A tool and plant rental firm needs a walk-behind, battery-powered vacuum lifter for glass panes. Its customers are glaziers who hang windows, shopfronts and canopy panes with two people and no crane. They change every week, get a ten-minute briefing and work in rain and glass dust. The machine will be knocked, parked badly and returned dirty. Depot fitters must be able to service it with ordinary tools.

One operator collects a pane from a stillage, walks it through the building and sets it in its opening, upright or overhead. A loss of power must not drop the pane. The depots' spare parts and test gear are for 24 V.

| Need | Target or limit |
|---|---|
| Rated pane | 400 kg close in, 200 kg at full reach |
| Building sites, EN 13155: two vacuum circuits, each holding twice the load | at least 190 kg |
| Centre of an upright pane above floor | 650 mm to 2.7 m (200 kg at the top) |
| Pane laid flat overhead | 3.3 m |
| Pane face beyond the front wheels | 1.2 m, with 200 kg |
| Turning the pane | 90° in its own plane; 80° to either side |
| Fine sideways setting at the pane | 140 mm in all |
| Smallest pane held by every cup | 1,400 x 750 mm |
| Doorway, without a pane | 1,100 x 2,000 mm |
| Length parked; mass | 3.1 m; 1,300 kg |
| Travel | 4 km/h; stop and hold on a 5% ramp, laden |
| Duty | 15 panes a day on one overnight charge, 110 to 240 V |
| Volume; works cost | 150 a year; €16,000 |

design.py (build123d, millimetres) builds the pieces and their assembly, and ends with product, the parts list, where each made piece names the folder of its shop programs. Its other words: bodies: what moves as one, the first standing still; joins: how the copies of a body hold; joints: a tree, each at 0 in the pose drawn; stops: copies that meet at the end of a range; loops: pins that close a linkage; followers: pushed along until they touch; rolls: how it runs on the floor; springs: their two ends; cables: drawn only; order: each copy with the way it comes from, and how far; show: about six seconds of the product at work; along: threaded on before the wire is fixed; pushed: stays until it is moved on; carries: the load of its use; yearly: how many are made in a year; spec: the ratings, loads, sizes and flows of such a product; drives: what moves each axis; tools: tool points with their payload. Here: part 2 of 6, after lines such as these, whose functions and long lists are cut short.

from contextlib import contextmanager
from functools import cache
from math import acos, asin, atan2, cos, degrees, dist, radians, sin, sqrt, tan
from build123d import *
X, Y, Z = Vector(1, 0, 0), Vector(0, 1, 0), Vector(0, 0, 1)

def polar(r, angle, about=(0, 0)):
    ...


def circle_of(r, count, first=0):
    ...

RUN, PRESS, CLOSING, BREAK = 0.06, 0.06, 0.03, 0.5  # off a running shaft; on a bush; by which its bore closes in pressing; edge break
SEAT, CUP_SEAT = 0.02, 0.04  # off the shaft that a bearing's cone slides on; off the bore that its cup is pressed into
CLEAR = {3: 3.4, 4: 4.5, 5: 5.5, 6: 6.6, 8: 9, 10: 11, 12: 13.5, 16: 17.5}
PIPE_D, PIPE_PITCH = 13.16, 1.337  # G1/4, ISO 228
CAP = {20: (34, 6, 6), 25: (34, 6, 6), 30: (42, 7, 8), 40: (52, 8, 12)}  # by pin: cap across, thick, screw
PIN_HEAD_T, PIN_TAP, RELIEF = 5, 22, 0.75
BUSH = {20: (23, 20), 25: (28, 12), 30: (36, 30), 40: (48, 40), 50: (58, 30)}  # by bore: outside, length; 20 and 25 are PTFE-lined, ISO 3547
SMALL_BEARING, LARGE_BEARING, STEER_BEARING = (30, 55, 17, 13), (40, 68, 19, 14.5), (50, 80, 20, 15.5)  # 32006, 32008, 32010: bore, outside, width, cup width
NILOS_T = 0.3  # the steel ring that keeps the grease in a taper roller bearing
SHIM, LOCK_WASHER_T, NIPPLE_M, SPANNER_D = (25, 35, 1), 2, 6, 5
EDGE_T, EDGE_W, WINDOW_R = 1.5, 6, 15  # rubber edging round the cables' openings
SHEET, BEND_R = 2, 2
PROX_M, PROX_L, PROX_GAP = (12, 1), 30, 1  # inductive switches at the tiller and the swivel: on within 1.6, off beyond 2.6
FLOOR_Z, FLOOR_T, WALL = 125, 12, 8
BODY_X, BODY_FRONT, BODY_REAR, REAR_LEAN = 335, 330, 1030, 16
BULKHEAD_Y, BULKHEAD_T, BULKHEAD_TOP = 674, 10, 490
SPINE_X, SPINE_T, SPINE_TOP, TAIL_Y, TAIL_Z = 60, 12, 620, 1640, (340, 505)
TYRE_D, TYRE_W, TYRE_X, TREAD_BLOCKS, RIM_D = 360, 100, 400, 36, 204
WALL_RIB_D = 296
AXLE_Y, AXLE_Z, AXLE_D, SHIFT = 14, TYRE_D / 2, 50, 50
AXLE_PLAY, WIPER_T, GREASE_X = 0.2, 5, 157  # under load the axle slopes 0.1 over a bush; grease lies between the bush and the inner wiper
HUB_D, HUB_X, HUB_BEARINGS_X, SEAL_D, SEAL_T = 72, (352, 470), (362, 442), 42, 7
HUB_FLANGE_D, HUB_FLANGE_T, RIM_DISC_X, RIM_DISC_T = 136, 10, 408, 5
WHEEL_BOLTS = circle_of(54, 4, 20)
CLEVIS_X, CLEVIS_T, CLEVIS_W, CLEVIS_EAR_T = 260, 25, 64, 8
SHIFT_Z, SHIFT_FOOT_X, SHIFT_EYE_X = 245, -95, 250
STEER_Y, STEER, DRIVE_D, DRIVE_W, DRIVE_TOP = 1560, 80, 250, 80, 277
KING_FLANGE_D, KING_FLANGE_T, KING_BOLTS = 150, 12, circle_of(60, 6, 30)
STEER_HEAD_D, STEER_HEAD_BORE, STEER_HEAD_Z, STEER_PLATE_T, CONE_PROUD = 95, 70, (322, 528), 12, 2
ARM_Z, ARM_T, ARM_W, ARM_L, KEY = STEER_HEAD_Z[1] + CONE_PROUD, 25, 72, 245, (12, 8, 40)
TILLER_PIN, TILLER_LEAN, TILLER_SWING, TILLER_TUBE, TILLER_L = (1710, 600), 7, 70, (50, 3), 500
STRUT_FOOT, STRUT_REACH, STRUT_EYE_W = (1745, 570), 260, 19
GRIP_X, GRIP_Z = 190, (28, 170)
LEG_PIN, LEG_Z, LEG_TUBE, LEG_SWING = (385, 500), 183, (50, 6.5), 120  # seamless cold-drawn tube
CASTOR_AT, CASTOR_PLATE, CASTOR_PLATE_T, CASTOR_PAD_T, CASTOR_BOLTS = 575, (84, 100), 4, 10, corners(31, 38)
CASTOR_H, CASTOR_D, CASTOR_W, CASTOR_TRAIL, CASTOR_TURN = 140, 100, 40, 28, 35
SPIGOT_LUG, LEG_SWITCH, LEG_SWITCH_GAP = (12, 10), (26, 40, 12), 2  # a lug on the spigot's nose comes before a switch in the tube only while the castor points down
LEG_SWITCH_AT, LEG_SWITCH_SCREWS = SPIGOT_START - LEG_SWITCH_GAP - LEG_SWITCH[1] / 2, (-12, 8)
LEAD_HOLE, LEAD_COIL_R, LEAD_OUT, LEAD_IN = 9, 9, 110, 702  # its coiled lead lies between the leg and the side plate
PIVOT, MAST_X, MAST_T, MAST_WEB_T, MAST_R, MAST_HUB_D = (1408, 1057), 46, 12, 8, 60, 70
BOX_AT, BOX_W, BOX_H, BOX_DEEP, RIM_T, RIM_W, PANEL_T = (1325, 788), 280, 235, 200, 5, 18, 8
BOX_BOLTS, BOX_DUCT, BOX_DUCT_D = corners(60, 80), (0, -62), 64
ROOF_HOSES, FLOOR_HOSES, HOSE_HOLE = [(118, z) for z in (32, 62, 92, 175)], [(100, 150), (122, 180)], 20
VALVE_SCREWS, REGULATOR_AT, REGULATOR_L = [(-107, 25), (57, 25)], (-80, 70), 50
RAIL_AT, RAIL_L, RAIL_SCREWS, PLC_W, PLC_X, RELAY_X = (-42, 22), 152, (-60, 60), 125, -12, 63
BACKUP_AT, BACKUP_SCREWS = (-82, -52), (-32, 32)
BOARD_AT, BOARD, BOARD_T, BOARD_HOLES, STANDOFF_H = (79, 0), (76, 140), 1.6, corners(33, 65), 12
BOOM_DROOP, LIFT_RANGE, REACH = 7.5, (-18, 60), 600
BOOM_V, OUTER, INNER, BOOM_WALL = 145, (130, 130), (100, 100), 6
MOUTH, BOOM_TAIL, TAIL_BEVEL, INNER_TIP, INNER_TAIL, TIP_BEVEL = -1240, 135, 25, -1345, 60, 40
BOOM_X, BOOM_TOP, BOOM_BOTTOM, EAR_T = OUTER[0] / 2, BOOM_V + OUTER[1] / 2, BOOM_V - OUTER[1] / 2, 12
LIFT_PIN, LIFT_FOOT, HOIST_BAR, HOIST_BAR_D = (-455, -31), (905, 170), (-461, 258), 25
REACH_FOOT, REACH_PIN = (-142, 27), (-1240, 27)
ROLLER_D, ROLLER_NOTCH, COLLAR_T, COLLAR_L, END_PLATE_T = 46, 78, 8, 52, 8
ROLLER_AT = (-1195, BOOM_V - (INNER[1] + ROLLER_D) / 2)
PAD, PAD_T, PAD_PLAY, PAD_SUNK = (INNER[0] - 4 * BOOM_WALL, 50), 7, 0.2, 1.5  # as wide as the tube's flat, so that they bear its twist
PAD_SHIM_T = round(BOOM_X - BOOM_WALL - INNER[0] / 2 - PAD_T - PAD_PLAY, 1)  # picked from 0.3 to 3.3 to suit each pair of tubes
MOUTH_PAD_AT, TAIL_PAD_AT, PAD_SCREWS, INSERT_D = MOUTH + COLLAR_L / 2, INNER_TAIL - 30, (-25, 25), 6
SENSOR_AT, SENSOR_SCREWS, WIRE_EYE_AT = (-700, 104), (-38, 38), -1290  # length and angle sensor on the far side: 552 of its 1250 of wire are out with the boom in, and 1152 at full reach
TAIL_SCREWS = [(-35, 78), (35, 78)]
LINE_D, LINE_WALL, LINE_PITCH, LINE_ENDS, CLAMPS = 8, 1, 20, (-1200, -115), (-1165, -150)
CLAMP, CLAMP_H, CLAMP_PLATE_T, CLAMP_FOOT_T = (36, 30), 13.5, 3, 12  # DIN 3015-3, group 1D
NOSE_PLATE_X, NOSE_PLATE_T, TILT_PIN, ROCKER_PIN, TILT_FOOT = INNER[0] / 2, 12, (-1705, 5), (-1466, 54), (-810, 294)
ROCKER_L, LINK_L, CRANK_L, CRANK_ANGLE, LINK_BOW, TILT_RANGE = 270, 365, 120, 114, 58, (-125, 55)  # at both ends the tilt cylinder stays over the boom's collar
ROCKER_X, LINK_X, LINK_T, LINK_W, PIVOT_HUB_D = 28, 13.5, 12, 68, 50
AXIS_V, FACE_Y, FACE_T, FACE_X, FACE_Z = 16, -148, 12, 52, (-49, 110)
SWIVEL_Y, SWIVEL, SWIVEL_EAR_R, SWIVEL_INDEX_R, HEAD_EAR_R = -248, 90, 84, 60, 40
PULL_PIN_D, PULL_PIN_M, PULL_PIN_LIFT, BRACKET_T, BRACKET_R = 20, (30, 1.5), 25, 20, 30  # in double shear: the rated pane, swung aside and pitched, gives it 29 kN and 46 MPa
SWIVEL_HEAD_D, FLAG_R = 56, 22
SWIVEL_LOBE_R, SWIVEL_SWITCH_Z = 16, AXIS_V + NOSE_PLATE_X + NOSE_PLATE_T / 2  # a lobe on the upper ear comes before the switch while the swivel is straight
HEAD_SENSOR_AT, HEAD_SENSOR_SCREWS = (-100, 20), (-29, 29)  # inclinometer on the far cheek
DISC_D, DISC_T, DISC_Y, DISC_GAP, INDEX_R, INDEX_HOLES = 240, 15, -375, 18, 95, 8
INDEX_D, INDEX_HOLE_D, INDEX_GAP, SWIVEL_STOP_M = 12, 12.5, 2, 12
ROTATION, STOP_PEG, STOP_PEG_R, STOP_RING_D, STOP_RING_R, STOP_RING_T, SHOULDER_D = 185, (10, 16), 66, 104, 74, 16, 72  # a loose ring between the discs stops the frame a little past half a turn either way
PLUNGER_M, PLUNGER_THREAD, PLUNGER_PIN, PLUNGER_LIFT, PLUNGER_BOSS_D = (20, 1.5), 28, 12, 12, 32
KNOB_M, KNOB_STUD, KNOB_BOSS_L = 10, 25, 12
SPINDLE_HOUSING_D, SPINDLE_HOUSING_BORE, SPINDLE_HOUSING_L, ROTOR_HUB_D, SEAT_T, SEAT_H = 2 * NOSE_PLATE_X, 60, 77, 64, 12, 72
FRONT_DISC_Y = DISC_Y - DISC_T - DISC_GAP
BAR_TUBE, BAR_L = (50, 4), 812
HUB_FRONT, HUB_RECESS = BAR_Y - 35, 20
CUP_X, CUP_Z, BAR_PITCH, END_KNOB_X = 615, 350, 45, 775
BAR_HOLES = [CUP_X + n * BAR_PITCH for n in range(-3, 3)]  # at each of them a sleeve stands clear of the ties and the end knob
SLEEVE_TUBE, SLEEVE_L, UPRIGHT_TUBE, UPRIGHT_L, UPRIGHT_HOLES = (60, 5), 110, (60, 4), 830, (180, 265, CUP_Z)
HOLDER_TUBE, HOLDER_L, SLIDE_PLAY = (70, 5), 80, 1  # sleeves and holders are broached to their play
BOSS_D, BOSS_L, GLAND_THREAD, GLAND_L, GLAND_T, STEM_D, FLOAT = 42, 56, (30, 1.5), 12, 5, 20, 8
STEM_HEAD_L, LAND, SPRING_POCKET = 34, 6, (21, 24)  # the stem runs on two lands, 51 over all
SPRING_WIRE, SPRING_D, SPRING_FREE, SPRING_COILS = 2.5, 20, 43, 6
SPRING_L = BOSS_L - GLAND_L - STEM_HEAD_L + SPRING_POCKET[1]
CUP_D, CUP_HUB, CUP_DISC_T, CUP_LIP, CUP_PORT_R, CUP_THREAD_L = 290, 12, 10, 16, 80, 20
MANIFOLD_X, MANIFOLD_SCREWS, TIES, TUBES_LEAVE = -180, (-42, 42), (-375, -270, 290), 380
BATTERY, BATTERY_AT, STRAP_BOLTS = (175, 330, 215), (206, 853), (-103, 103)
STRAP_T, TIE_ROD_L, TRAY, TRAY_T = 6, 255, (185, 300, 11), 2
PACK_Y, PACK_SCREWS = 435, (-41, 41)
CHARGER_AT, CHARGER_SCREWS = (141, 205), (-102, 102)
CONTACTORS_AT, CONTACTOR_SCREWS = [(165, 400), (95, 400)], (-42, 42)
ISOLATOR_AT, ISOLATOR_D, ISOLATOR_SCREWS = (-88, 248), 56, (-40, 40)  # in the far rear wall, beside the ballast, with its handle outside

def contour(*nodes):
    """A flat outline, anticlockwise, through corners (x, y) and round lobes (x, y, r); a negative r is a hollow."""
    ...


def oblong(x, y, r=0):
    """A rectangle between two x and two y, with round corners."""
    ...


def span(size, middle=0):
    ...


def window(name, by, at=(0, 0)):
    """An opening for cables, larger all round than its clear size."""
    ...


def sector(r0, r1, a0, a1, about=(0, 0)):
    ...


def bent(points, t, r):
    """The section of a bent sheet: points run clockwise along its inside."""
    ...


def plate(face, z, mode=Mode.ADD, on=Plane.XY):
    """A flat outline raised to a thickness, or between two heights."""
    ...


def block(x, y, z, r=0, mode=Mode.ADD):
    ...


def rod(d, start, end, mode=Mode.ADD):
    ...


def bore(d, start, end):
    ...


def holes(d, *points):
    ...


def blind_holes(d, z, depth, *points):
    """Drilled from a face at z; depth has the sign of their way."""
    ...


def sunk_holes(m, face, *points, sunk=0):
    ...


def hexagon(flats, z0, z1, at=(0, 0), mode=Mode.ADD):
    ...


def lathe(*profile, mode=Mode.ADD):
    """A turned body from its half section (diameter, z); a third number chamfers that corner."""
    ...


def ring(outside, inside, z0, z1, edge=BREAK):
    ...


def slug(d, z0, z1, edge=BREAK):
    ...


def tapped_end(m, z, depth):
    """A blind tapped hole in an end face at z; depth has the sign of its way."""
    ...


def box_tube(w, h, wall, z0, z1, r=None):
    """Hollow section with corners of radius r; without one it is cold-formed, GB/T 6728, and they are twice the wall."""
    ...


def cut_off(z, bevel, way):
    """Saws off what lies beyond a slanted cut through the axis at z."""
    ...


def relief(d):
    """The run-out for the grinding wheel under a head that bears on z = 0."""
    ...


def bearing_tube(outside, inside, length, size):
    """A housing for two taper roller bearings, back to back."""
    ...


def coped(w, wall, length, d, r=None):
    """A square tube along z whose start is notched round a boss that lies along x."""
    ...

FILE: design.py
def panel():
    block(span(BOX_W - 2 * RIM_W - 4), span(BOX_H - 2 * RIM_W - 4), PANEL_T, 6)
    holes(CLEAR[8], *BOX_BOLTS)
    notch = BOX_DUCT_D + 2 * EDGE_W + 4
    block(span(notch), (-BOX_H, BOX_DUCT[1] + notch / 2), PANEL_T, 20, Mode.SUBTRACT)


def make_valve_panel():
    with BuildPart() as p:
        panel()
        holes(6, *VALVE_SCREWS)
    return p.part


def make_control_panel():
    with BuildPart() as p:
        panel()
        holes(4, *((RAIL_AT[0] + x, RAIL_AT[1]) for x in RAIL_SCREWS))
        holes(3, *((BOARD_AT[0] + x, BOARD_AT[1] + y) for x, y in BOARD_HOLES), *((BACKUP_AT[0] + x, BACKUP_AT[1]) for x in BACKUP_SCREWS))
    return p.part


def make_driver_board():
    with BuildPart() as p:
        block(*map(span, BOARD), BOARD_T)
        holes(3.2, *BOARD_HOLES)
    return p.part


# ---------------------------------------------------------------- boom; its tubes lie along z, the tip toward plus


def make_outer_boom():
    w, h = OUTER
    with BuildPart() as p:
        box_tube(w, h, BOOM_WALL, -BOOM_TAIL - h, -MOUTH)
        cut_off(-BOOM_TAIL, TAIL_BEVEL, -1)
        block(span(w), (-h / 2, 2 * BOOM_WALL - h / 2), (-MOUTH - ROLLER_NOTCH, -MOUTH), mode=Mode.SUBTRACT)
        for at in PAD_SCREWS:
            bore(CLEAR[6], (-w, at, -MOUTH_PAD_AT), (w, at, -MOUTH_PAD_AT))
            bore(CLEAR[6], (at, 0, -MOUTH_PAD_AT), (at, h, -MOUTH_PAD_AT))
        for along_ in SENSOR_SCREWS:
            bore(5, (0, SENSOR_AT[1] - BOOM_V, along_ - SENSOR_AT[0]), (-w, SENSOR_AT[1] - BOOM_V, along_ - SENSOR_AT[0]))
        for x, u in TAIL_SCREWS:
            bore(6, (x, 0, -u), (x, h, -u))
    return p.part


def make_pivot_ear():
    with BuildPart() as p:
        plate(contour((-165, -10, 15), (-62, -62, 18), (70, -32, 22), (105, 88, 22), (40, 114, 22), (-176, 84, 15)), EAR_T)
        holes(40, (0, 0))
        holes(30, REACH_FOOT)
    return p.part


def make_lift_lug():
    with BuildPart() as p:
        plate(contour((*LIFT_PIN, 32), (-403, 100, 20), (-418, 215, 30), (*HOIST_BAR, 34), (-570, 165, 25), (-575, 90, 20)), EAR_T)
        plate(contour((-515, BOOM_V, 22), (-455, BOOM_V, 22)), EAR_T, Mode.SUBTRACT)
        holes(30, LIFT_PIN)
        holes(HOIST_BAR_D + 0.4, HOIST_BAR)
    return p.part


def make_hoist_bar():
    with BuildPart() as p:
        rod(HOIST_BAR_D, (0, 0, -BOOM_X - EAR_T), (0, 0, BOOM_X + EAR_T))
    return p.part


def make_collar_ear():
    with BuildPart() as p:
        plate(contour((MOUTH, 95), (*ROLLER_AT, 22), (MOUTH + COLLAR_L, 115), (MOUTH + COLLAR_L, BOOM_TOP), (MOUTH, BOOM_TOP)), COLLAR_T)
        holes(20, ROLLER_AT)
        for z, way in ((COLLAR_T, 1), (0, -1)):  # sunk in both faces, so that one ear serves either side
            sunk_holes(5, Plane((0, 0, z), x_dir=X, z_dir=Z * way), *((MOUTH_PAD_AT, way * (BOOM_V + v)) for v in PAD_SCREWS))
    return p.part


def make_collar_top():
    with BuildPart() as p:
        block(span(OUTER[0] + COLLAR_T), (MOUTH, MOUTH + COLLAR_L), COLLAR_T, 4)
        sunk_holes(5, Plane.XY.offset(COLLAR_T), *((x, MOUTH_PAD_AT) for x in PAD_SCREWS))
    return p.part


def make_tail_cover():
    top = BOOM_TAIL - OUTER[1] / 2 * tan(radians(TAIL_BEVEL)) + 1.5
    with BuildPart() as p:
        plate(bent([(TAIL_SCREWS[0][1] - 14, BOOM_TOP), (top, BOOM_TOP), (top + OUTER[1] * tan(radians(TAIL_BEVEL)), BOOM_BOTTOM)], SHEET, BEND_R), span(OUTER[0] - 4))
        for x, u in TAIL_SCREWS:
            bore(CLEAR[6], (u, BOOM_TOP, x), (u, BOOM_TOP + SHEET, x))
    return p.part


def make_roller():
    neck, body, (seat, deep) = BOOM_X - 0.5, INNER[0] / 2, BUSH[20]
    half = [(ROLLER_D, body, 1), (38, body), (38, neck, BREAK), (seat, neck, BREAK), (seat, neck - deep), (21, neck - deep)]
    with BuildPart() as p:
        lathe(*half, *((d, -z, *edge) for d, z, *edge in half[::-1]))
    return p.part


def make_mouth_pad():
    with BuildPart() as p:
        block(*map(span, PAD), PAD_T, 3)
        holes(INSERT_D, *((x, 0) for x in PAD_SCREWS))
    return p.part


def make_tail_pad():
    with BuildPart() as p:
        block(*map(span, PAD), PAD_T, 3)
        sunk_holes(5, Plane.XY.offset(PAD_T), *((x, 0) for x in PAD_SCREWS), sunk=PAD_SUNK)
    return p.part


def make_pad_shim():
    with BuildPart() as p:
        block(*map(span, PAD), PAD_SHIM_T, 3)
        holes(CLEAR[5], *((x, 0) for x in PAD_SCREWS))
    return p.part


def make_inner_boom():
    with BuildPart() as p:
        box_tube(*INNER, BOOM_WALL, -INNER_TAIL, INNER[1] - INNER_TIP)
        cut_off(-INNER_TIP, -TIP_BEVEL, 1)
        for at in PAD_SCREWS:
            bore(5, (-INNER[0], at, -TAIL_PAD_AT), (INNER[0], at, -TAIL_PAD_AT))
            bore(5, (at, -INNER[1], -TAIL_PAD_AT), (at, INNER[1], -TAIL_PAD_AT))
    return p.part


def make_inner_end_plate():
    w, h = INNER
    with BuildPart() as p:
        block(span(w - 2), span(h - 2), END_PLATE_T, 2 * BOOM_WALL)
        holes(20, (0, 0))
    return p.part


def make_nose_cheek():
    under = [(*TILT_PIN, 42), (*REACH_PIN, 28), (-1250, 70, -14), (-1244, 202, -20)]
    over = [(-755, 270, 8), (-755, 318, 8), (-1130, 262, 50), (-1430, 160, 70), (-1600, 125)]
    with BuildPart() as p:
        plate(contour(*under, *over), NOSE_PLATE_T)
        holes(30, TILT_PIN, ROCKER_PIN, REACH_PIN, TILT_FOOT)
    return p.part


def make_clamp_foot():
    with BuildPart() as p:
        block(*map(span, CLAMP), CLAMP_FOOT_T, 3)
        holes(6, (0, 0))
    return p.part


def make_rigid_line():
    with BuildPart() as p:
        rod(LINE_D, (0, 0, 0), (0, 0, LINE_ENDS[1] - LINE_ENDS[0]))
        holes(LINE_D - 2 * LINE_WALL, (0, 0))
    return p.part


# ---------------------------------------------------------------- wrist


def make_pivot_hub():
    with BuildPart() as p:
        ring(PIVOT_HUB_D, BUSH[30][0], *span(2 * NOSE_PLATE_X - 1))
        bore(NIPPLE_M, (0, 0, 0), (PIVOT_HUB_D, 0, 0))
    return p.part


def make_rocker_plate():
    with BuildPart() as p:
        plate(contour((0, 0, 36), (ROCKER_L, 0, 28)), LINK_T)
        holes(PIVOT_HUB_D + 0.4, (0, 0))
        holes(25, (ROCKER_L, 0))
    return p.part


def make_link_plate():
    inside = 200
    centre = LINK_BOW - LINK_W / 2 - inside
    with BuildPart() as p:
        plate(contour((0, 0, 28), (LINK_L / 2, centre, -inside), (LINK_L, 0, 28), (LINK_L / 2, centre, inside + LINK_W)), LINK_T)
        holes(BUSH[25][0], (0, 0), (LINK_L, 0))
    return p.part


def make_link_spacer():
    with BuildPart() as p:
        rod(30, (0, 0, -LINK_X), (0, 0, LINK_X))
    return p.part


def make_head_cheek():
    crank = polar(CRANK_L, CRANK_ANGLE)
    with BuildPart() as p:
        plate(contour((FACE_Y, FACE_Z[0] + 3), (0, 0, 38), (*crank, 30), (FACE_Y, FACE_Z[1] - 5)), LINK_T)
        holes(PIVOT_HUB_D + 0.4, (0, 0))
        holes(25, crank)
        holes(5, *((HEAD_SENSOR_AT[0], HEAD_SENSOR_AT[1] + z) for z in HEAD_SENSOR_SCREWS))
    return p.part


def make_head_face():
    with BuildPart() as p:
        block(span(2 * FACE_X), FACE_Z, FACE_T, 5)
        holes(PROX_M[0], (0, SWIVEL_SWITCH_Z))
    return p.part


def head_ear(hole):
    root = FACE_Y - FACE_T - SWIVEL_Y
    with BuildPart() as p:
        plate(contour((0, 0, HEAD_EAR_R), (FACE_X - 6, root), (6 - FACE_X, root)), LINK_T)
        holes(PIVOT_HUB_D + 0.4, (0, 0))
        holes(hole, (0, SWIVEL_INDEX_R))
    return p.part


def make_head_ear():
    return head_ear(SWIVEL_STOP_M)


def make_upper_head_ear():
    return head_ear(PULL_PIN_D + 0.1)


def make_index_bracket():
    root = FACE_Y - FACE_T - SWIVEL_Y - SWIVEL_INDEX_R
    with BuildPart() as p:
        plate(contour((0, 0, BRACKET_R), (FACE_X - 10, root), (10 - FACE_X, root)), BRACKET_T)
        holes(PULL_PIN_M[0], (0, 0))
    return p.part


def swivel_ear():
    plate(contour((-66, DISC_Y - SWIVEL_Y), (66, DISC_Y - SWIVEL_Y), (0, 0, SWIVEL_EAR_R)), NOSE_PLATE_T)
    holes(30, (0, 0))


def make_upper_swivel_ear():
    with BuildPart() as p:
        swivel_ear()
        lobe = (0, FACE_Y - FACE_T - SWIVEL_Y - PROX_GAP - SWIVEL_LOBE_R)
        rod(2 * SWIVEL_LOBE_R, (*lobe, 0), (*lobe, NOSE_PLATE_T))
        holes(PULL_PIN_D + 0.5, *(polar(SWIVEL_INDEX_R, 90 + a) for a in range(-SWIVEL, SWIVEL + 1, 45)))
        holes(6, (0, -FLAG_R))
    return p.part


def make_lower_swivel_ear():
    slot = 19  # takes the stop screw's head
    with BuildPart() as p:
        swivel_ear()
        plate(sector(*span(slot, SWIVEL_INDEX_R), 90 - SWIVEL, 90 + SWIVEL), NOSE_PLATE_T, Mode.SUBTRACT)
        holes(slot, *(polar(SWIVEL_INDEX_R, 90 + k * SWIVEL) for k in (1, -1)))
    return p.part


def make_rear_disc():
    with BuildPart() as p:
        rod(DISC_D, (0, 0, 0), (0, 0, DISC_T))
        holes(SPINDLE_HOUSING_D + 0.4, (0, 0))
        holes(PLUNGER_BOSS_D + 0.4, (-INDEX_R, 0))
        blind_holes(STOP_PEG[0], DISC_T, -STOP_PEG[1] / 2, (0, STOP_PEG_R))
    return p.part


def make_spindle_housing():
    return bearing_tube(SPINDLE_HOUSING_D, SPINDLE_HOUSING_BORE, SPINDLE_HOUSING_L, LARGE_BEARING)


def make_stop_ring():
    """The front disc's peg meets its wing and takes it along, until the wing meets the rear disc's peg."""
    half = (360 - ROTATION) / 2 - degrees(asin(STOP_PEG[0] / 2 / STOP_PEG_R))
    with BuildPart() as p:
        rod(STOP_RING_D, (0, 0, 0), (0, 0, STOP_RING_T))
        plate(sector(SHOULDER_D / 2 + 5, STOP_RING_R, -90 - half, -90 + half), STOP_RING_T)
        holes(SHOULDER_D + 0.8, (0, 0))
    return p.part


# ---------------------------------------------------------------- cup frame


def make_front_disc():
    with BuildPart() as p:
        rod(DISC_D, (0, 0, 0), (0, 0, DISC_T))
        holes(ROTOR_HUB_D + 0.4, (0, 0))
        holes(INDEX_HOLE_D, *circle_of(INDEX_R, INDEX_HOLES))
        blind_holes(STOP_PEG[0], 0, STOP_PEG[1] / 2, (0, STOP_PEG_R))
    return p.part


def make_crossbar_seat():
    with BuildPart() as p:
        block(span(DISC_D - 16), span(SEAT_H + 8), SEAT_T, 4)
        holes(ROTOR_HUB_D + 0.4, (0, 0))
    return p.part


HUB_BACK = DISC_Y - DISC_T - CONE_PROUD
SPINDLE_END = DISC_Y - DISC_T + SPINDLE_HOUSING_L + CONE_PROUD


def make_rotor_hub():
    """The front disc lies against its shoulder, on which the stop ring rides."""
    d, shoulder, length = LARGE_BEARING[0], HUB_BACK - FRONT_DISC_Y, HUB_BACK - HUB_FRONT
    with BuildPart() as p:
        lathe((d, 0, BREAK), (50, 0, BREAK), (50, 2), (SHOULDER_D, 2, BREAK), (SHOULDER_D, shoulder, BREAK), (ROTOR_HUB_D, shoulder), (ROTOR_HUB_D, length, 1), (54, length, BREAK), (54, length - HUB_RECESS),
              (d, length - HUB_RECESS, BREAK))
    return p.part


def make_spindle():
    d, length = LARGE_BEARING[0], SPINDLE_END - HUB_FRONT - HUB_RECESS - SHIM[2]
    with BuildPart() as p:
        lathe((0, -length), (d - SEAT, -length, 1), (d - SEAT, 0), (50, 0), (50, 10, 2), (0, 10))
        relief(d - SEAT)
        blind_holes(SPANNER_D, 10, -6, (15, 0), (-15, 0))  # a pin spanner holds it while its bolt is tightened
        tapped_end(CAP[d][2], -length, PIN_TAP)
    return p.part

def make_crossbar():
    w, wall = BAR_TUBE
    with BuildPart() as p:
        coped(w, wall, BAR_L, ROTOR_HUB_D)
        for z in BAR_HOLES:
            bore(INDEX_HOLE_D, (0, 0, z), (0, w, z))
        bore(CLEAR[KNOB_M], (0, 0, END_KNOB_X), (0, w, END_KNOB_X))
        for z in MANIFOLD_SCREWS:
            bore(4, (0, 0, z - MANIFOLD_X), (0, w, z - MANIFOLD_X))
    return p.part


def broached(tube, length, on):
    """A length of square tube whose inside is broached to slide on another."""
    w, wall = tube
    box_tube(w, w, wall, *span(length))
    block(span(on[0] + SLIDE_PLAY), span(on[0] + SLIDE_PLAY), span(length), wall, Mode.SUBTRACT)


def make_sleeve():
    w = SLEEVE_TUBE[0]
    with BuildPart() as p:
        broached(SLEEVE_TUBE, SLEEVE_L, BAR_TUBE)
        bore(INDEX_D + 1, (0, 0, 0), (0, w, 0))
        bore(CLEAR[KNOB_M], (0, 0, 0), (0, -w, 0))
    return p.part


def make_plunger_boss():
    with BuildPart() as p:
        lathe((PLUNGER_M[0], 0), (PLUNGER_BOSS_D, 0), (PLUNGER_BOSS_D, PLUNGER_THREAD, 1), (PLUNGER_M[0], PLUNGER_THREAD))
    return p.part


def make_knob_boss():
    with BuildPart() as p:
        lathe((KNOB_M, 0), (2 * KNOB_M, 0), (2 * KNOB_M, KNOB_BOSS_L, BREAK), (KNOB_M, KNOB_BOSS_L))
    return p.part


def make_upright():
    w, wall = UPRIGHT_TUBE
    with BuildPart() as p:
        box_tube(w, w, wall, *span(UPRIGHT_L))
        for z in (k * z for z in UPRIGHT_HOLES for k in (1, -1)):
            bore(CLEAR[10], (-w, 0, z), (w, 0, z))
    return p.part


def make_cup_holder():
    w = HOLDER_TUBE[0]
    with BuildPart() as p:
        broached(HOLDER_TUBE, HOLDER_L, UPRIGHT_TUBE)
        bore(CLEAR[10], (-w, 0, 0), (w, 0, 0))
    return p.part


def make_cup_boss():
    d, pitch = GLAND_THREAD
    with BuildPart() as p:
        lathe((d - pitch, 0), (BOSS_D, 0), (BOSS_D, BOSS_L, 1), (d, BOSS_L), (d, BOSS_L - GLAND_L - 2), (d - pitch, BOSS_L - GLAND_L - 2))
    return p.part


def make_gland():
    d, pitch = GLAND_THREAD
    with BuildPart() as p:
        lathe((STEM_D + 1, -GLAND_L, BREAK), (d, -GLAND_L, 1), (d, -3), (d - 2 * pitch, -3), (d - 2 * pitch, 0), (BOSS_D, 0), (BOSS_D, GLAND_T, BREAK), (STEM_D, GLAND_T, BREAK), (STEM_D, GLAND_T - LAND),
              (STEM_D + 1, GLAND_T - LAND - 1))
        holes(3, (17.5, 0), (-17.5, 0))  # pin spanner
    return p.part


def make_cup_stem():
    """Its hollow head holds the spring; the head's rear land runs in the boss, and the shank in the gland."""
    land, shoulder, back = GLAND_THREAD[0] - GLAND_THREAD[1] - 0.1, GLAND_L + GLAND_T + FLOAT, -STEM_HEAD_L
    tip, (pocket, deep) = shoulder + CUP_THREAD_L - 1, SPRING_POCKET
    with BuildPart() as p:
        lathe((0, back + deep), (pocket, back + deep), (pocket, back), (land, back, BREAK), (land, back + LAND), (land - 1.4, back + LAND + 1), (land - 1.4, 0, BREAK), (STEM_D - RUN, 0), (STEM_D - RUN, shoulder),
              (13, shoulder), (13, shoulder + 3), (16, shoulder + 3), (16, tip, 1.5), (0, tip))
        bore(SPANNER_D, (-STEM_D, 0, shoulder - FLOAT / 2), (STEM_D, 0, shoulder - FLOAT / 2))  # a pin holds it while the cup is screwed on
    return p.part


def make_cup_spring():
    with BuildPart() as p:
        rod(SPRING_D, (0, 0, 0), (0, 0, SPRING_L))
        holes(SPRING_D - 2 * SPRING_WIRE, (0, 0))
    return p.part


# ---------------------------------------------------------------- standard parts

HEADS = {"ISO4762": {3: (5.5, 3), 4: (7, 4), 5: (8.5, 5), 6: (10, 6), 8: (13, 8), 10: (16, 10), 12: (18, 12)}, "ISO7380": {4: (7.6, 2.2), 5: (9.5, 2.75), 6: (10.5, 3.3), 8: (14, 4.4)},
         "ISO4017": {8: (13, 5.3), 10: (16, 6.4), 12: (18, 7.5), 16: (24, 10)}}
NUTS = {8: (13, 6.8, 9.2), 10: (16, 8.4, 11.4), 20: (30, 18, 24)}
WASHERS = {8: (8.4, 16, 1.6), 20: (21, 37, 3)}


@cache
def standard(name):
    """A screw, nut, insert or washer by its standard's name."""
    kind, size = name.split(" M")
    m, length = (*map(int, size.split("x")), 0)[:2]
    with BuildPart() as p:
        if length and kind != "INSERT":
            lathe((0, -length), (m, -length, 0.1 * m), (m, 0), (0, 0))
        if kind == "ISO4017":
            hexagon(HEADS[kind][m][0], 0, HEADS[kind][m][1])
        elif kind in HEADS:
            d, h = HEADS[kind][m]
            lathe((0, 0), (d, 0), *([(d, h, h / 10)] if kind == "ISO4762" else [(d, h / 6), (0.8 * d, 0.7 * h), (0.5 * d, h)]), (0, h))
            hexagon(m * (0.75 if kind == "ISO4762" else 0.4), h / 2, h, mode=Mode.SUBTRACT)
        elif kind == "ISO10642":
            lathe((0, 0), (2.24 * m, 0), (m, -0.62 * m), (0, -0.62 * m))
            hexagon(0.6 * m, -0.4 * m, 0, mode=Mode.SUBTRACT)
        elif kind == "ISO7040":
            flats, body, top = NUTS[m]
            hexagon(flats, 0, body)
            lathe((0, body), (0.94 * flats, body), (0.8 * flats, top), (0, top))
            holes(m, (0, 0))
        elif kind == "ISO4032":
            hexagon(NUTS[m][0], 0, NUTS[m][1])
            holes(m, (0, 0))
        elif kind == "INSERT":
            rod(m + 1, (0, 0, -length), (0, 0, 0))
            holes(m, (0, 0))
        elif kind == "ISO7089":
            rod(WASHERS[m][1], (0, 0, 0), (0, 0, WASHERS[m][2]))
            holes(WASHERS[m][0], (0, 0))
    return p.part


def bearing_cup(size):
    d, outside, _, cup = size
    with BuildPart() as p:
        lathe((outside - 11, 0), (outside, 0, BREAK), (outside, cup), (outside - 4, cup))
    return p.part


def bearing_cone(size):
    """The inner ring with its rollers and cage, and the Nilos ring that is clamped with it and closes on the cup."""
    d, outside, width, cup = size
    nilos = [(d + 12, width - NILOS_T), (outside - 7, width - NILOS_T), (outside - 2 - 2 * NILOS_T, cup + 0.1), (outside - 2, cup + 0.1), (outside - 7 + NILOS_T, width)]
    with BuildPart() as p:
        lathe((d, 0), (d + 6, 0), (outside - 10.6, 1), (outside - 4.1, cup), (d + 12, cup + 1), *nilos, (d, width, 1))
    return p.part


def make_axle_wiper():
    outside, lip = BUSH[AXLE_D][0], AXLE_D - AXLE_PLAY
    with BuildPart() as p:
        lathe((lip + 2, -WIPER_T), (outside, -WIPER_T), (outside, 0), (lip + 4, 0), (lip + 1, 2), (lip, 2), (lip + 2, -1))
    return p.part


def make_stop_peg():
    d, length = STOP_PEG
    with BuildPart() as p:
        ring(d + PRESS, d - 4, 0, length)
    return p.part


def make_shelf_nut():
    with BuildPart() as p:
        hexagon(14, 0, 6.5)
        holes(8, (0, 0))
    return p.part


def make_hub_seal():
    with BuildPart() as p:
        lathe((SEAL_D, 0), (SMALL_BEARING[1], 0), (SMALL_BEARING[1], SEAL_T), (SMALL_BEARING[1] - 3, SEAL_T), (SMALL_BEARING[1] - 3, 2), (SEAL_D + 3, 2), (SEAL_D + 3, SEAL_T - 1), (SEAL_D, SEAL_T - 1))
    return p.part


def make_key():
    w, h, length = KEY
    with BuildPart() as p:
        plate(contour((0, (w - length) / 2, w / 2), (0, (length - w) / 2, w / 2)), h)
    return p.part


def flat_ring(inside, outside, t):
    with BuildPart() as p:
        rod(outside, (0, 0, 0), (0, 0, t))
        holes(inside, (0, 0))
    return p.part


def make_shim_pack():
    return flat_ring(*SHIM)


def make_lock_washer():
    return flat_ring(13, 19.5, LOCK_WASHER_T)


EARTH_TAG_T = 1.5


def make_earth_tag():
    return flat_ring(5.3, 10, EARTH_TAG_T)


def make_grease_nipple():
    with BuildPart() as p:
        lathe((0, -5.5), (NIPPLE_M, -5.5, BREAK), (NIPPLE_M, 0), (5, 0), (5, 6), (6.5, 7.5), (6.5, 8.5), (4, 10.5), (0, 10.5))
        hexagon(7, 0, 3)
    return p.part


def edging(name, t):
    """A rubber channel laid round an opening in a plate of thickness t."""
    with BuildPart() as p:
        for by, z in ((EDGE_W, (-EDGE_T, 0)), (EDGE_T, (0, t)), (EDGE_W, (t, t + EDGE_T))):
            plate(window(name, by), z)
        plate(window(name, 0), (-EDGE_T, t + EDGE_T), Mode.SUBTRACT)
    return p.part


def make_middle_edging():
    return edging("Middle", BULKHEAD_T)


def make_corner_edging():
    return edging("Corner", BULKHEAD_T)


def make_rear_edging():
    return edging("Rear", WALL)


def make_duct_edging():
    hole, lip = BOX_DUCT_D + 2 * EDGE_T, BOX_DUCT_D + 2 * EDGE_W
    with BuildPart() as p:
        lathe((BOX_DUCT_D, -MAST_T - EDGE_T), (lip, -MAST_T - EDGE_T), (lip, -MAST_T), (hole, -MAST_T), (hole, SHEET), (lip, SHEET), (lip, SHEET + EDGE_T), (BOX_DUCT_D, SHEET + EDGE_T))
    return p.part


def make_tie_rod():
    with BuildPart() as p:
        slug(8, 0, TIE_ROD_L, 0.8)
    return p.part


def shoulder_screw(shank):
    """ISO 7379, 10 mm with M8; its shoulder seats on z = 0."""
    with BuildPart() as p:
        lathe((0, -13), (8, -13, 0.8), (8, 0), (10, 0), (10, shank), (16, shank), (16, shank + 7, 0.7), (0, shank + 7))
        hexagon(5, shank + 3, shank + 7, mode=Mode.SUBTRACT)
    return p.part


def make_shoulder_screw():
    return shoulder_screw(STRUT_EYE_W + 1)


HOLDER_SHANK = HOLDER_TUBE[0] + 0.25


def make_holder_bolt():
    return shoulder_screw(HOLDER_SHANK)


def make_hose_gland():
    with BuildPart() as p:
        lathe((0, -9), (HOSE_HOLE, -9, 1), (HOSE_HOLE, 0), (36, 0), (36, 3, 1), (20, 3), (20, 30, 3), (0, 30))
        hexagon(24, 3, 9)
        holes(13, (0, 0))
    return p.part


def make_gland_nut():
    with BuildPart() as p:
        hexagon(24, 0, 4)
        holes(HOSE_HOLE, (0, 0))
    return p.part


def make_grommet():
    flange, lip = HOSE_HOLE + 5, 1.5
    with BuildPart() as p:
        lathe((13, -SHEET - lip), (flange - 2, -SHEET - lip, 1), (flange - 2, -SHEET), (HOSE_HOLE, -SHEET), (HOSE_HOLE, 0), (flange, 0), (flange, lip, 1), (13, lip))
    return p.part


# ---------------------------------------------------------------- bought units

# Cylinders lie along z from the foot pin. Bore, tube, rod, pin, eye widths at foot and rod, tube's end, shortest length, stroke
CYLINDERS = {"Lift": (63, 73, 35, 30, (2 * SPINE_X - 1, 2 * BOOM_X - 1), 672, 720, 570), "Reach": (50, 60, 35, 30, (2 * BOOM_X - 1, 2 * NOSE_PLATE_X - 1), 900, 1098, REACH),
             "Tilt": (80, 92, 35, 30, (2 * NOSE_PLATE_X - 1, 2 * LINK_X - 2), 443, 495, 344), "Shift": (40, 50, 22, 20, (CLEVIS_W - 1, CLEVIS_W - 1), 235, SHIFT_EYE_X - SHIFT_FOOT_X - SHIFT, 2 * SHIFT)}
EYE_D = {20: 32, 25: 44, 30: 46}
NECK_L = {"Lift": 30, "Reach": 180, "Tilt": 30, "Shift": 30}  # the gland, and in the telescope's cylinder a stop tube
LOWERING_KNOB = (14, 20)  # across, high; on the lift cylinder's upper block, over the hood
PISTON_L, EYE_NECK, PORT_BLOCK, PORT_H, FOOT_PORT, PORT_FROM_END, PORT_DEEP = 30, 47, (32, 50), 20, 66, 42, 10


def port_turn(name):
    """The port blocks lie on +y, but the telescope's on its near side."""
    return Rot(0, 0, -90 * (name == "Reach"))


def ports(name):
    """The G1/4 ports that take an elbow or a sensor; z points out of each, and x the way of its hose."""
    _, tube, _, _, _, end, _, _ = CYLINDERS[name]
    face, far = tube / 2 + PORT_H, end - PORT_FROM_END
    sockets = {"Lift": [((0, face, far), Y, -Z), ((0, face, FOOT_PORT + 12), Y, Z), ((PORT_BLOCK[0] / 2, face - 10, far - 14), X, Z)], "Reach": [((0, face, FOOT_PORT), Y, -X), ((0, face, far), Y, -Z)]}
    return [port_turn(name) * Plane(at, x_dir=hose, z_dir=out).location for at, out, hose in sockets.get(name, [])]


def barrel(name):
    """Tube, foot eye and two port blocks. Each block holds a load-holding valve on its own side of the piston, which a pilot line from the other block opens."""
    inside, tube, stem, pin_d, (width, _), end, _, stroke = CYLINDERS[name]
    neck, (wide, long), level = end - NECK_L[name], PORT_BLOCK, (tube + PORT_H) / 2
    with BuildPart() as valves:
        for k, z in ((1, FOOT_PORT), (-1, end - PORT_FROM_END)):
            block(span(wide), (inside / 2 + 1, tube / 2 + PORT_H), span(long, z), 3)
            rod(16, (0, level, z), (-wide / 2 - 6, level, z))
            rod(6, (7 * k, level, FOOT_PORT), (7 * k, level, end - PORT_FROM_END))
        if name == "Lift":  # emergency lowering: a 0.8 mm orifice in the foot's block, a third line, and a needle valve into the rod side's hose
            top = end - PORT_FROM_END + long / 2
            rod(6, (0, level, FOOT_PORT), (0, level, top + LOWERING_KNOB[1]))
            rod(LOWERING_KNOB[0], (0, level, top + LOWERING_KNOB[1] / 2), (0, level, top + LOWERING_KNOB[1]))
    with BuildPart() as p:
        lathe((0, 0), (stem, 0), (stem, EYE_D[pin_d] / 2 + 2), (tube, EYE_D[pin_d] / 2 + 2, 3), (tube, end - 14), (tube + 3, end - 14), (tube + 3, end, 2), (stem + 0.1, end),
              (stem + 0.1, neck), (inside, neck), (inside, neck - PISTON_L - stroke), (0, neck - PISTON_L - stroke))
        rod(EYE_D[pin_d], (-width / 2, 0, 0), (width / 2, 0, 0))
        bore(pin_d, (-width, 0, 0), (width, 0, 0))
        add(port_turn(name) * valves.part)
        for port in ports(name):
            bore(PIPE_D, port.position, (port * Pos(0, 0, -PORT_DEEP)).position)
    return p.part


def piston_rod(name):
    """Rod and piston, hanging toward -z from the rod's pin."""
    inside, _, stem, _, _, end, shortest, stroke = CYLINDERS[name]
    tip = end - NECK_L[name] - PISTON_L - stroke - shortest
    with BuildPart() as p:
        lathe((0, tip), (inside - 0.1, tip), (inside - 0.1, tip + PISTON_L), (stem, tip + PISTON_L), (stem, -EYE_NECK), (0, -EYE_NECK))
    return p.part


def rod_eye(name):
    _, _, stem, pin_d, (_, width), *_ = CYLINDERS[name]
    pin_d = 25 if name == "Tilt" else pin_d
    with BuildPart() as p:
        rod(min(stem, width - 2), (0, 0, -EYE_NECK), (0, 0, 0))
        rod(EYE_D[pin_d], (-width / 2, 0, 0), (width / 2, 0, 0))
        bore(pin_d, (-width, 0, 0), (width, 0, 0))
    return p.part


STRUT_TOP = polar(STRUT_REACH, 90 - TILLER_LEAN, TILLER_PIN)
STRUT_L, STRUT_TUBE = dist(STRUT_FOOT, STRUT_TOP), 190


def strut_eye():
    rod(18, (-STRUT_EYE_W / 2, 0, 0), (STRUT_EYE_W / 2, 0, 0))
    bore(10.1, (-STRUT_EYE_W, 0, 0), (STRUT_EYE_W, 0, 0))


def make_strut_tube():
    with BuildPart() as p:
        lathe((0, 0), (8, 0), (8, -14), (17, -14, 2), (17, -STRUT_TUBE, 1), (8.1, -STRUT_TUBE), (8.1, 12 - STRUT_TUBE), (14, 12 - STRUT_TUBE), (14, -100), (0, -100))
        strut_eye()
    return p.part


def make_strut_rod():
    piston = STRUT_L - STRUT_TUBE + 14
    with BuildPart() as p:
        lathe((0, 0), (8, 0), (8, piston), (13.9, piston), (13.9, piston + 8), (0, piston + 8))
        strut_eye()
    return p.part


def make_tyre():
    """Block tread: a zigzag rib between two grooves, and notches between the shoulder blocks that run down toward a rib on each wall."""
    r, step, wall = TYRE_D / 2, 360 / TREAD_BLOCKS, TYRE_W / 2 - 2
    rib = [(WALL_RIB_D - 8, wall), (WALL_RIB_D - 4, TYRE_W / 2), (WALL_RIB_D + 4, TYRE_W / 2), (WALL_RIB_D + 8, wall)]
    half = [(RIM_D, 40), (RIM_D + 28, 42), (RIM_D + 50, wall - 1), *rib, (TYRE_D - 10, 44), (TYRE_D, 22)]
    reach = 0.53 * r * radians(step)
    grooves = []
    for k in (1, -1):
        zigzag = [(-reach, 1), (0, 11), (reach, 1), (reach, 5), (2, 14.5), (2, TYRE_W), (-2, TYRE_W), (-2, 14.5), (-reach, 5)]
        cutter = Solid.extrude(Face(Wire.make_polygon([(r - 12, y, k * z) for y, z in zigzag])), X * 20)
        grooves.append([Rot(0, 0, step * (n + (k < 0) / 2)) * cutter for n in range(TREAD_BLOCKS)])
    with BuildPart() as p:
        lathe(*half, *((d, -z) for d, z in half[::-1]))
        for row in grooves:
            add(row[::2], mode=Mode.SUBTRACT)
            add(row[1::2], mode=Mode.SUBTRACT)
    return p.part


def make_rim():
    disc = RIM_DISC_X - TYRE_X
    with BuildPart() as p:
        lathe((RIM_D - 8, -44), (RIM_D + 22, -46), (RIM_D + 24, -42.5), (RIM_D, -40), (RIM_D, 40), (RIM_D + 24, 42.5), (RIM_D + 22, 46), (RIM_D - 8, 44), (RIM_D - 10, 28), (RIM_D - 28, 24),
              (RIM_D - 34, disc + RIM_DISC_T), (HUB_D + 0.5, disc + RIM_DISC_T), (HUB_D + 0.5, disc), (RIM_D - 8, disc))
        holes(CLEAR[10], *WHEEL_BOLTS)
        holes(26, *circle_of(68, 4, 65))
    return p.part


BRAKE_AT, BRAKE_X = (-25, 40), (135, 195)


def make_drive_gearbox():
    """Along z as the wheel's axle, y up: gear case on +z, stub through the wheel, mounting flange above."""
    inner, top = DRIVE_W / 2 + 4, DRIVE_TOP - DRIVE_D / 2
    with BuildPart() as p:
        plate(contour((0, 0, 72), (45, top - 14), (-45, top - 14), (*BRAKE_AT, 60)), (inner, inner + 22))
        plate(contour((0, 0, 68), (*BRAKE_AT, 55)), (inner + 22, BRAKE_X[0] - 25))
        rod(70, (*BRAKE_AT, inner), (*BRAKE_AT, BRAKE_X[0]))
        rod(130, (0, 0, -inner), (0, 0, inner))
        rod(KING_FLANGE_D + 10, (0, top - 22, 0), (0, top, 0))
        for x, z in KING_BOLTS:
            bore(10, (z, top, x), (z, top - 20, x))
    return p.part


def make_drive_wheel():
    with BuildPart() as p:
        lathe((130.1, -DRIVE_W / 2), (DRIVE_D, -DRIVE_W / 2, 8), (DRIVE_D, DRIVE_W / 2, 8), (130.1, DRIVE_W / 2))
    return p.part


def make_drive_motor():
    with BuildPart() as p:
        lathe((0, 0), (142, 0), (142, 14), (130, 14), (130, 135), (136, 135), (136, 160, 6), (0, 160))
        block(span(50), (55, 88), (40, 110), 4)
    return p.part


def make_drive_brake():
    with BuildPart() as p:
        lathe((0, 0), (88, 0, 2), (88, BRAKE_X[1] - BRAKE_X[0], 6), (0, BRAKE_X[1] - BRAKE_X[0]))
    return p.part


def make_tiller_head():
    """Pod with direction wings, two grip loops, and a spigot for the tube."""
    (low, high), spigot = GRIP_Z, TILLER_TUBE[0] - 2 * TILLER_TUBE[1] - 0.4
    with BuildPart() as p:
        block(span(spigot), span(spigot), (-45, 0), 4)
        loft([Pos(0, 0, z) * oblong(span(w), span(d), 12) for z, w, d in ((0, 58, 58), (low, 96, 66), (high - 20, 84, 60), (high + 4, 64, 50))], ruled=True)
        for k in (1, -1):
            path = Wire.make_polygon([(k * 20, 0, low), (k * (GRIP_X - 55), 0, low + 10), (k * (GRIP_X + 22), 0, high - 22), (k * 20, 0, high - 12)], close=False)
            path = path.fillet_2d(32, [v for v in path.vertices() if abs(v.X) > 30])
            sweep(Face(Wire.make_circle(15, Plane(path @ 0, z_dir=path % 0))), path)
            rod(34, (k * 30, 0, high - 55), (k * 66, 0, high - 55))
        bore(8, (0, spigot / 2, -25), (0, spigot / 2 - 20, -25))
    return p.part


def make_belly_switch():
    with BuildPart() as p:
        block(span(56), span(48), 30, 10)
        fillet(p.edges().group_by(Axis.Z)[-1], 9)
    return p.part


CASTOR_AXLE = (0, -CASTOR_TRAIL, CASTOR_H - CASTOR_D / 2)


def make_castor_plate():
    with BuildPart() as p:
        block(*map(span, CASTOR_PLATE), CASTOR_PLATE_T, 8)
        lathe((0, CASTOR_PLATE_T), (64, CASTOR_PLATE_T), (64, 13, 2), (14, 13), (14, 19.2), (26, 19.2), (26, 23), (0, 23))
        holes(CLEAR[8], *CASTOR_BOLTS)
    return p.part


def make_castor_fork():
    _, y, z = CASTOR_AXLE
    with BuildPart() as p:
        ring(66, 14.1, 13.1, 19.1)
        for k in (1, -1):
            plate(contour((-20, 19.1), (22, 19.1), (y, z, 14)), (k * (CASTOR_W / 2 + 1), k * (CASTOR_W / 2 + 5)), on=Plane.YZ)
        rod(12, (-CASTOR_W / 2 - 9, y, z), (CASTOR_W / 2 + 9, y, z))
    return p.part


def make_castor_wheel():
    with BuildPart() as p:
        lathe((12.1, -CASTOR_W / 2), (CASTOR_D, -CASTOR_W / 2, 6), (CASTOR_D, CASTOR_W / 2, 6), (12.1, CASTOR_W / 2))
    return p.part


def make_buffer():
    with BuildPart() as p:
        rod(8, (0, 0, -8), (0, 0, 0))
        slug(30, 0, LEG_PIN[0] - LEG_TUBE[0] / 2 - BODY_X, 2)
    return p.part


def make_plunger_body():
    with BuildPart() as p:
        rod(PLUNGER_M[0], (0, 0, -PLUNGER_THREAD), (0, 0, 0))
        hexagon(22, 0, 10)
        holes(INDEX_D + 0.1, (0, 0))
        bore(15, (0, 0, -20), (0, 0, -16 + PLUNGER_LIFT))
    return p.part


def make_plunger_pin():
    tip = -PLUNGER_THREAD - PLUNGER_PIN
    with BuildPart() as p:
        lathe((0, tip), (INDEX_D, tip, 1), (INDEX_D, -20), (14.9, -20), (14.9, -16), (INDEX_D, -16), (INDEX_D, 10.2), (18, 10.2), (18, 20), (33, 27), (33, 35, 3), (0, 35))
    return p.part


PULL_BODY_H = 40


def make_pull_pin_body():
    with BuildPart() as p:
        rod(PULL_PIN_M[0], (0, 0, -BRACKET_T), (0, 0, 0))
        hexagon(32, 0, 10)
        slug(28, 9, PULL_BODY_H, 1)
        holes(PULL_PIN_D + 0.1, (0, 0))
        bore(24, (0, 0, 0), (0, 0, 4 + PULL_PIN_LIFT))
    return p.part


def make_pull_pin():
    tip, knob = -BRACKET_T - PULL_PIN_LIFT, PULL_BODY_H + 0.2
    with BuildPart() as p:
        lathe((0, tip), (PULL_PIN_D, tip, 1), (PULL_PIN_D, 0), (23.9, 0), (23.9, 4), (PULL_PIN_D, 4), (PULL_PIN_D, knob), (24, knob), (24, knob + 10), (42, knob + 17), (42, knob + 27, 4), (0, knob + 27))
    return p.part


def make_star_knob():
    """Its M10 stud ends on z = 0."""
    with BuildPart() as p:
        lathe((0, 0), (KNOB_M, 0, 1), (KNOB_M, KNOB_STUD), *((d, KNOB_STUD + z, *edge) for d, z, *edge in ((18, 0), (20, 15), (50, 20), (50, 32, 3), (0, 32))))
        holes(16, *circle_of(29, 7))
    return p.part


CUP_FACE = CUP_HUB + CUP_DISC_T + CUP_LIP


def make_cup_disc():
    with BuildPart() as p:
        lathe((16, 0), (50, 0), (56, CUP_HUB), (CUP_D - 24, CUP_HUB, 3), (CUP_D - 24, CUP_HUB + CUP_DISC_T), (0, CUP_HUB + CUP_DISC_T), (0, CUP_THREAD_L), (16, CUP_THREAD_L))  # M16 hub
        holes(PIPE_D, (CUP_PORT_R, 0))  # G1/4
    return p.part


def make_cup_seal():
    back = CUP_HUB + CUP_DISC_T
    with BuildPart() as p:
        lathe((0, back), (CUP_D - 24, back), (CUP_D - 20, back + 6), (CUP_D, CUP_FACE - 3), (CUP_D - 2, CUP_FACE), (CUP_D - 50, back + 7), (0, back + 7))
        holes(9, (CUP_PORT_R, 0))
    return p.part


def make_cup_cover():
    """A cloth cap whose elastic hem closes behind the disc."""
    r, belly, hem = CUP_D / 2, CUP_FACE - 34, CUP_FACE - 74
    with BuildPart() as p:
        with BuildSketch(Plane.XZ):
            with BuildLine():
                Polyline((0, CUP_FACE + 1), (0, CUP_FACE), (r - 1, CUP_FACE), (r, CUP_FACE - 3))
                ThreePointArc((r, CUP_FACE - 3), (r - 6, belly), (r - 34, hem))
                Line((r - 34, hem), (r - 33, hem - 1.5))
                ThreePointArc((r - 33, hem - 1.5), (r - 5, belly), (r + 1, CUP_FACE - 3))
                TangentArc((r + 1, CUP_FACE - 3), (r - 3, CUP_FACE + 1), tangent=(0, 1))
                Line((r - 3, CUP_FACE + 1), (0, CUP_FACE + 1))
            make_face()
        revolve(axis=Axis.Z)
    return p.part


def pipe_fitting(d, length):
    """G1/4 stud, hexagon and body, with a push-in socket for 8 mm tube at its top."""
    rod(PIPE_D, (0, 0, -9), (0, 0, 0))
    hexagon(19, 0, 7)
    slug(d, 7, length - 8, 2)
    rod(14, (0, 0, length - 8), (0, 0, length))


CUP_VALVE_L, CHECK_VALVE_L, FILTER_L, SWITCH_L = 50, 45, 80, 60


def make_cup_valve():
    with BuildPart() as p:
        pipe_fitting(19, CUP_VALVE_L)
        rod(8, (0, 0, 24), (0, 16, 24))
        block(span(10), (14, 18), (18, 52), 1)
        holes(6, (0, 0))
    return p.part


def make_check_valve():
    with BuildPart() as p:
        pipe_fitting(19, CHECK_VALVE_L)
        holes(6, (0, 0))
    return p.part


def make_vacuum_filter():
    with BuildPart() as p:
        pipe_fitting(44, FILTER_L)
        holes(6, (0, 0))
    return p.part


def make_vacuum_switch():
    with BuildPart() as p:
        pipe_fitting(30, SWITCH_L)
    return p.part


ELBOW_H, ELBOW_L, PRESSURE_SENSOR_L = 24, 62, 36


def make_port_elbow():
    """G1/4 banjo elbow with the hose's ferrule toward +x."""
    with BuildPart() as p:
        rod(PIPE_D, (0, 0, -9), (0, 0, 0))
        hexagon(19, 0, 7)
        slug(14, 6, ELBOW_H, 1)
        slug(20, ELBOW_H - 9, ELBOW_H + 9, 2)
        rod(12, (0, 0, ELBOW_H), (ELBOW_L, 0, ELBOW_H))
        rod(16, (20, 0, ELBOW_H), (ELBOW_L, 0, ELBOW_H))
    return p.part


def make_pressure_sensor():
    with BuildPart() as p:
        pipe_fitting(18, PRESSURE_SENSOR_L)
    return p.part


MANIFOLD, MANIFOLD_LANE, MANIFOLD_LEVEL, MANIFOLD_INLETS = (100, 32, 21), 9, 6, {1: (25, 6), -1: (-33, 15)}  # by circuit: (x, z) in its rear face


def make_manifold():
    """Each circuit has a bore of its own from end to end; the front one's inlet passes over the rear one."""
    length, wide, high = MANIFOLD
    with BuildPart() as p:
        block(span(length), span(wide), high, 3)
        holes(CLEAR[4], *((x, 0) for x in MANIFOLD_SCREWS))
        for k, (x, z) in MANIFOLD_INLETS.items():
            bore(6, (-length, k * MANIFOLD_LANE, MANIFOLD_LEVEL), (length, k * MANIFOLD_LANE, MANIFOLD_LEVEL))
            bore(5, (x, wide, z), (x, k * MANIFOLD_LANE, z))
        x, z = MANIFOLD_INLETS[-1]
        bore(5.5, (x, -MANIFOLD_LANE, MANIFOLD_LEVEL), (x, -MANIFOLD_LANE, z + 3))
    return p.part


def make_cable_tie():
    w = BAR_TUBE[0] / 2
    with BuildPart() as p:
        for t, mode in ((1.2, Mode.ADD), (0, Mode.SUBTRACT)):
            plate(contour(*((x, y, 8 + t) for x, y in ((8 - w, 8 - w), (w - 8, 8 - w), (w - 8, w - 8))), (5, w + 4.3, 4.3 + t), (-5, w + 4.3, 4.3 + t), (8 - w, w - 8, 8 + t)), span(5), mode)
    return p.part


def make_clamp_half():
    """DIN 3015-3 twin clamp; the pipes lie on z = 0."""
    with BuildPart() as p:
        block(*map(span, CLAMP), CLAMP_H, 3)
        holes(CLEAR[6], (0, 0))
        for k in (1, -1):
            bore(LINE_D, (k * LINE_PITCH / 2, -20, 0), (k * LINE_PITCH / 2, 20, 0))
    return p.part


def make_clamp_plate():
    with BuildPart() as p:
        block(span(CLAMP[0] - 2), span(CLAMP[1]), CLAMP_PLATE_T, 3)
        for x in span(LINE_PITCH + 3):  # its two pressed beads
            block(span(5, x), span(CLAMP[1] - 10), CLAMP_PLATE_T + 1.5, 2)
        holes(CLEAR[6], (0, 0))
    return p.part


FERRULE_L = 58


def make_hose_end():
    """ISO 8434-1 cutting-ring nut, 8L, and the crimped ferrule."""
    with BuildPart() as p:
        hexagon(17, -12, 6)
        lathe((0, 6), (12, 6), (12, 20), (16, 20, 1), (16, FERRULE_L, 1), (0, FERRULE_L))
        bore(LINE_D, (0, 0, -12), (0, 0, 0))
        holes(6, (0, 0))
    return p.part


POLES, POLE_H = [(0, -135), (0, 135)], 14


def make_battery():
    with BuildPart() as p:
        block(span(BATTERY[0] - 4), span(BATTERY[1] - 4), BATTERY[2] - 25, 6)
        block(span(BATTERY[0]), span(BATTERY[1]), (BATTERY[2] - 25, BATTERY[2]), 8)
        for x, y in POLES:
            rod(18, (x, y, BATTERY[2]), (x, y, BATTERY[2] + POLE_H))
            bore(8, (x, y, BATTERY[2] + 2), (x, y, BATTERY[2] + POLE_H))
    return p.part


def make_battery_liner():
    """A foam strip on the tray's flanges, the bulkhead and the rear wall; it takes up the case's 2 mm of tolerance"""
    foot, heights = [size - 4 for size in BATTERY[:2]], (TRAY_T, TRAY[2] - TRAY_T)
    with BuildPart() as p:
        block(span(TRAY[0]), span(2 * (BATTERY_AT[1] - BULKHEAD_Y - BULKHEAD_T)), heights, 12)
        block(*map(span, foot), heights, 6, Mode.SUBTRACT)
    return p.part


PACK_AXIS, PACK_TOP = 92, 160


def make_power_pack():
    """Tank toward -y, centre block with relief and check valves, motor toward +y."""
    with BuildPart() as p:
        block(span(130), span(70), PACK_TOP, 4)
        rod(170, (0, -325, PACK_AXIS), (0, -35, PACK_AXIS))
        rod(125, (0, 35, PACK_AXIS), (0, 215, PACK_AXIS))
        rod(40, (0, -230, PACK_AXIS), (0, -230, PACK_AXIS + 110))
        rod(22, (-90, 0, 110), (-65, 0, 110))
        for x in (-18, 18):
            rod(10, (x, 180, PACK_AXIS), (x, 180, PACK_AXIS + 80))
        for x in PACK_SCREWS:
            bore(10, (x, 0, 0), (x, 0, 22))
    return p.part


def footed(w, length, h, screws, m, foot=4):
    """A case on a base with two screw holes along y."""
    block(span(w), span(2 * screws[1] + 3 * m), foot, 3)
    block(span(w), span(length), h, 4)
    holes(CLEAR[m], *((0, y) for y in screws))


CHARGER_H, CONTACTOR_H, ISOLATOR_DEEP, CONTROLLER_H, VAC_PUMP_H = 125, 62, 48, 56, 92
GRIP_VALVE, GRIP_COILS, GRIP_COIL_H, GRIP_PORT_Y = (34, 90, 36), (-32, -8), 70, 26
FUSE_BAR, FUSE_CASE, ISOLATOR_STUDS = (24, 3), (52, (-70, -22), 34), (-16, 16)
SENSOR, HEAD_SENSOR, WIRE_EYE_T, BACKUP = (46, 60, 46), (36, 44, 26), 3, (30, 54, 22)


def make_charger():
    with BuildPart() as p:
        footed(84, 180, CHARGER_H, CHARGER_SCREWS, 6)
        for z in range(20, 110, 18):
            block((-42, -36), span(170), (z, z + 9), mode=Mode.SUBTRACT)
    return p.part


def make_contactor():
    with BuildPart() as p:
        footed(56, 64, CONTACTOR_H - 14, CONTACTOR_SCREWS, 6)
        for x in (-15, 15):
            rod(10, (x, 0, 0), (x, 0, CONTACTOR_H))
    return p.part


def make_main_fuse():
    """Two fuses in a case, on a bar that is bolted to the battery's plus pole."""
    (bar, t), (wide, ends, high) = FUSE_BAR, FUSE_CASE
    with BuildPart() as p:
        block(span(bar), (ends[0], bar / 2), t)
        block(span(wide), ends, high, 4)
        holes(8.5, (0, 0))
    return p.part


def make_pole_cover():
    bar, front = FUSE_BAR[0], FUSE_CASE[1][1] + 1
    with BuildPart() as p:
        block(span(bar + 4), (front, bar / 2 + 2), 13, 1)
        block(span(bar - 0.08), (front, bar / 2), 11, mode=Mode.SUBTRACT)
    return p.part

def make_isolator():
    """Its flange lies on z = 0, with the handle above and the case and both studs below."""
    with BuildPart() as p:
        block(span(ISOLATOR_D + 8), span(2 * ISOLATOR_SCREWS[1] + 18), 4, 8)
        slug(ISOLATOR_D, 14 - ISOLATOR_DEEP, 0, 2)
        for y in ISOLATOR_STUDS:
            rod(10, (0, y, -ISOLATOR_DEEP), (0, y, 0))
        slug(40, 0, 18, 2)
        block(span(10), span(46), (4, 42), 4)
        holes(CLEAR[6], *((0, y) for y in ISOLATOR_SCREWS))
    return p.part


def make_prox_switch():
    """Its sensing face is z = 0."""
    with BuildPart() as p:
        slug(PROX_M[0], 0, PROX_L)
    return p.part


def make_prox_nut():
    with BuildPart() as p:
        hexagon(17, 0, 4)
        holes(PROX_M[0], (0, 0))
    return p.part


def make_leg_switch():
    """Its sensing face is toward +y."""
    wide, length, high = LEG_SWITCH
    with BuildPart() as p:
        block(span(wide), span(length), high, 2)
        holes(4, *((0, y) for y in LEG_SWITCH_SCREWS))
    return p.part


def make_lead_bush():
    with BuildPart() as p:
        lathe((3, -WALL), (LEAD_HOLE + 0.3, -WALL, 1), (LEAD_HOLE + 0.3, 0), (13, 0), (13, 1.5, 1), (3, 1.5))
    return p.part
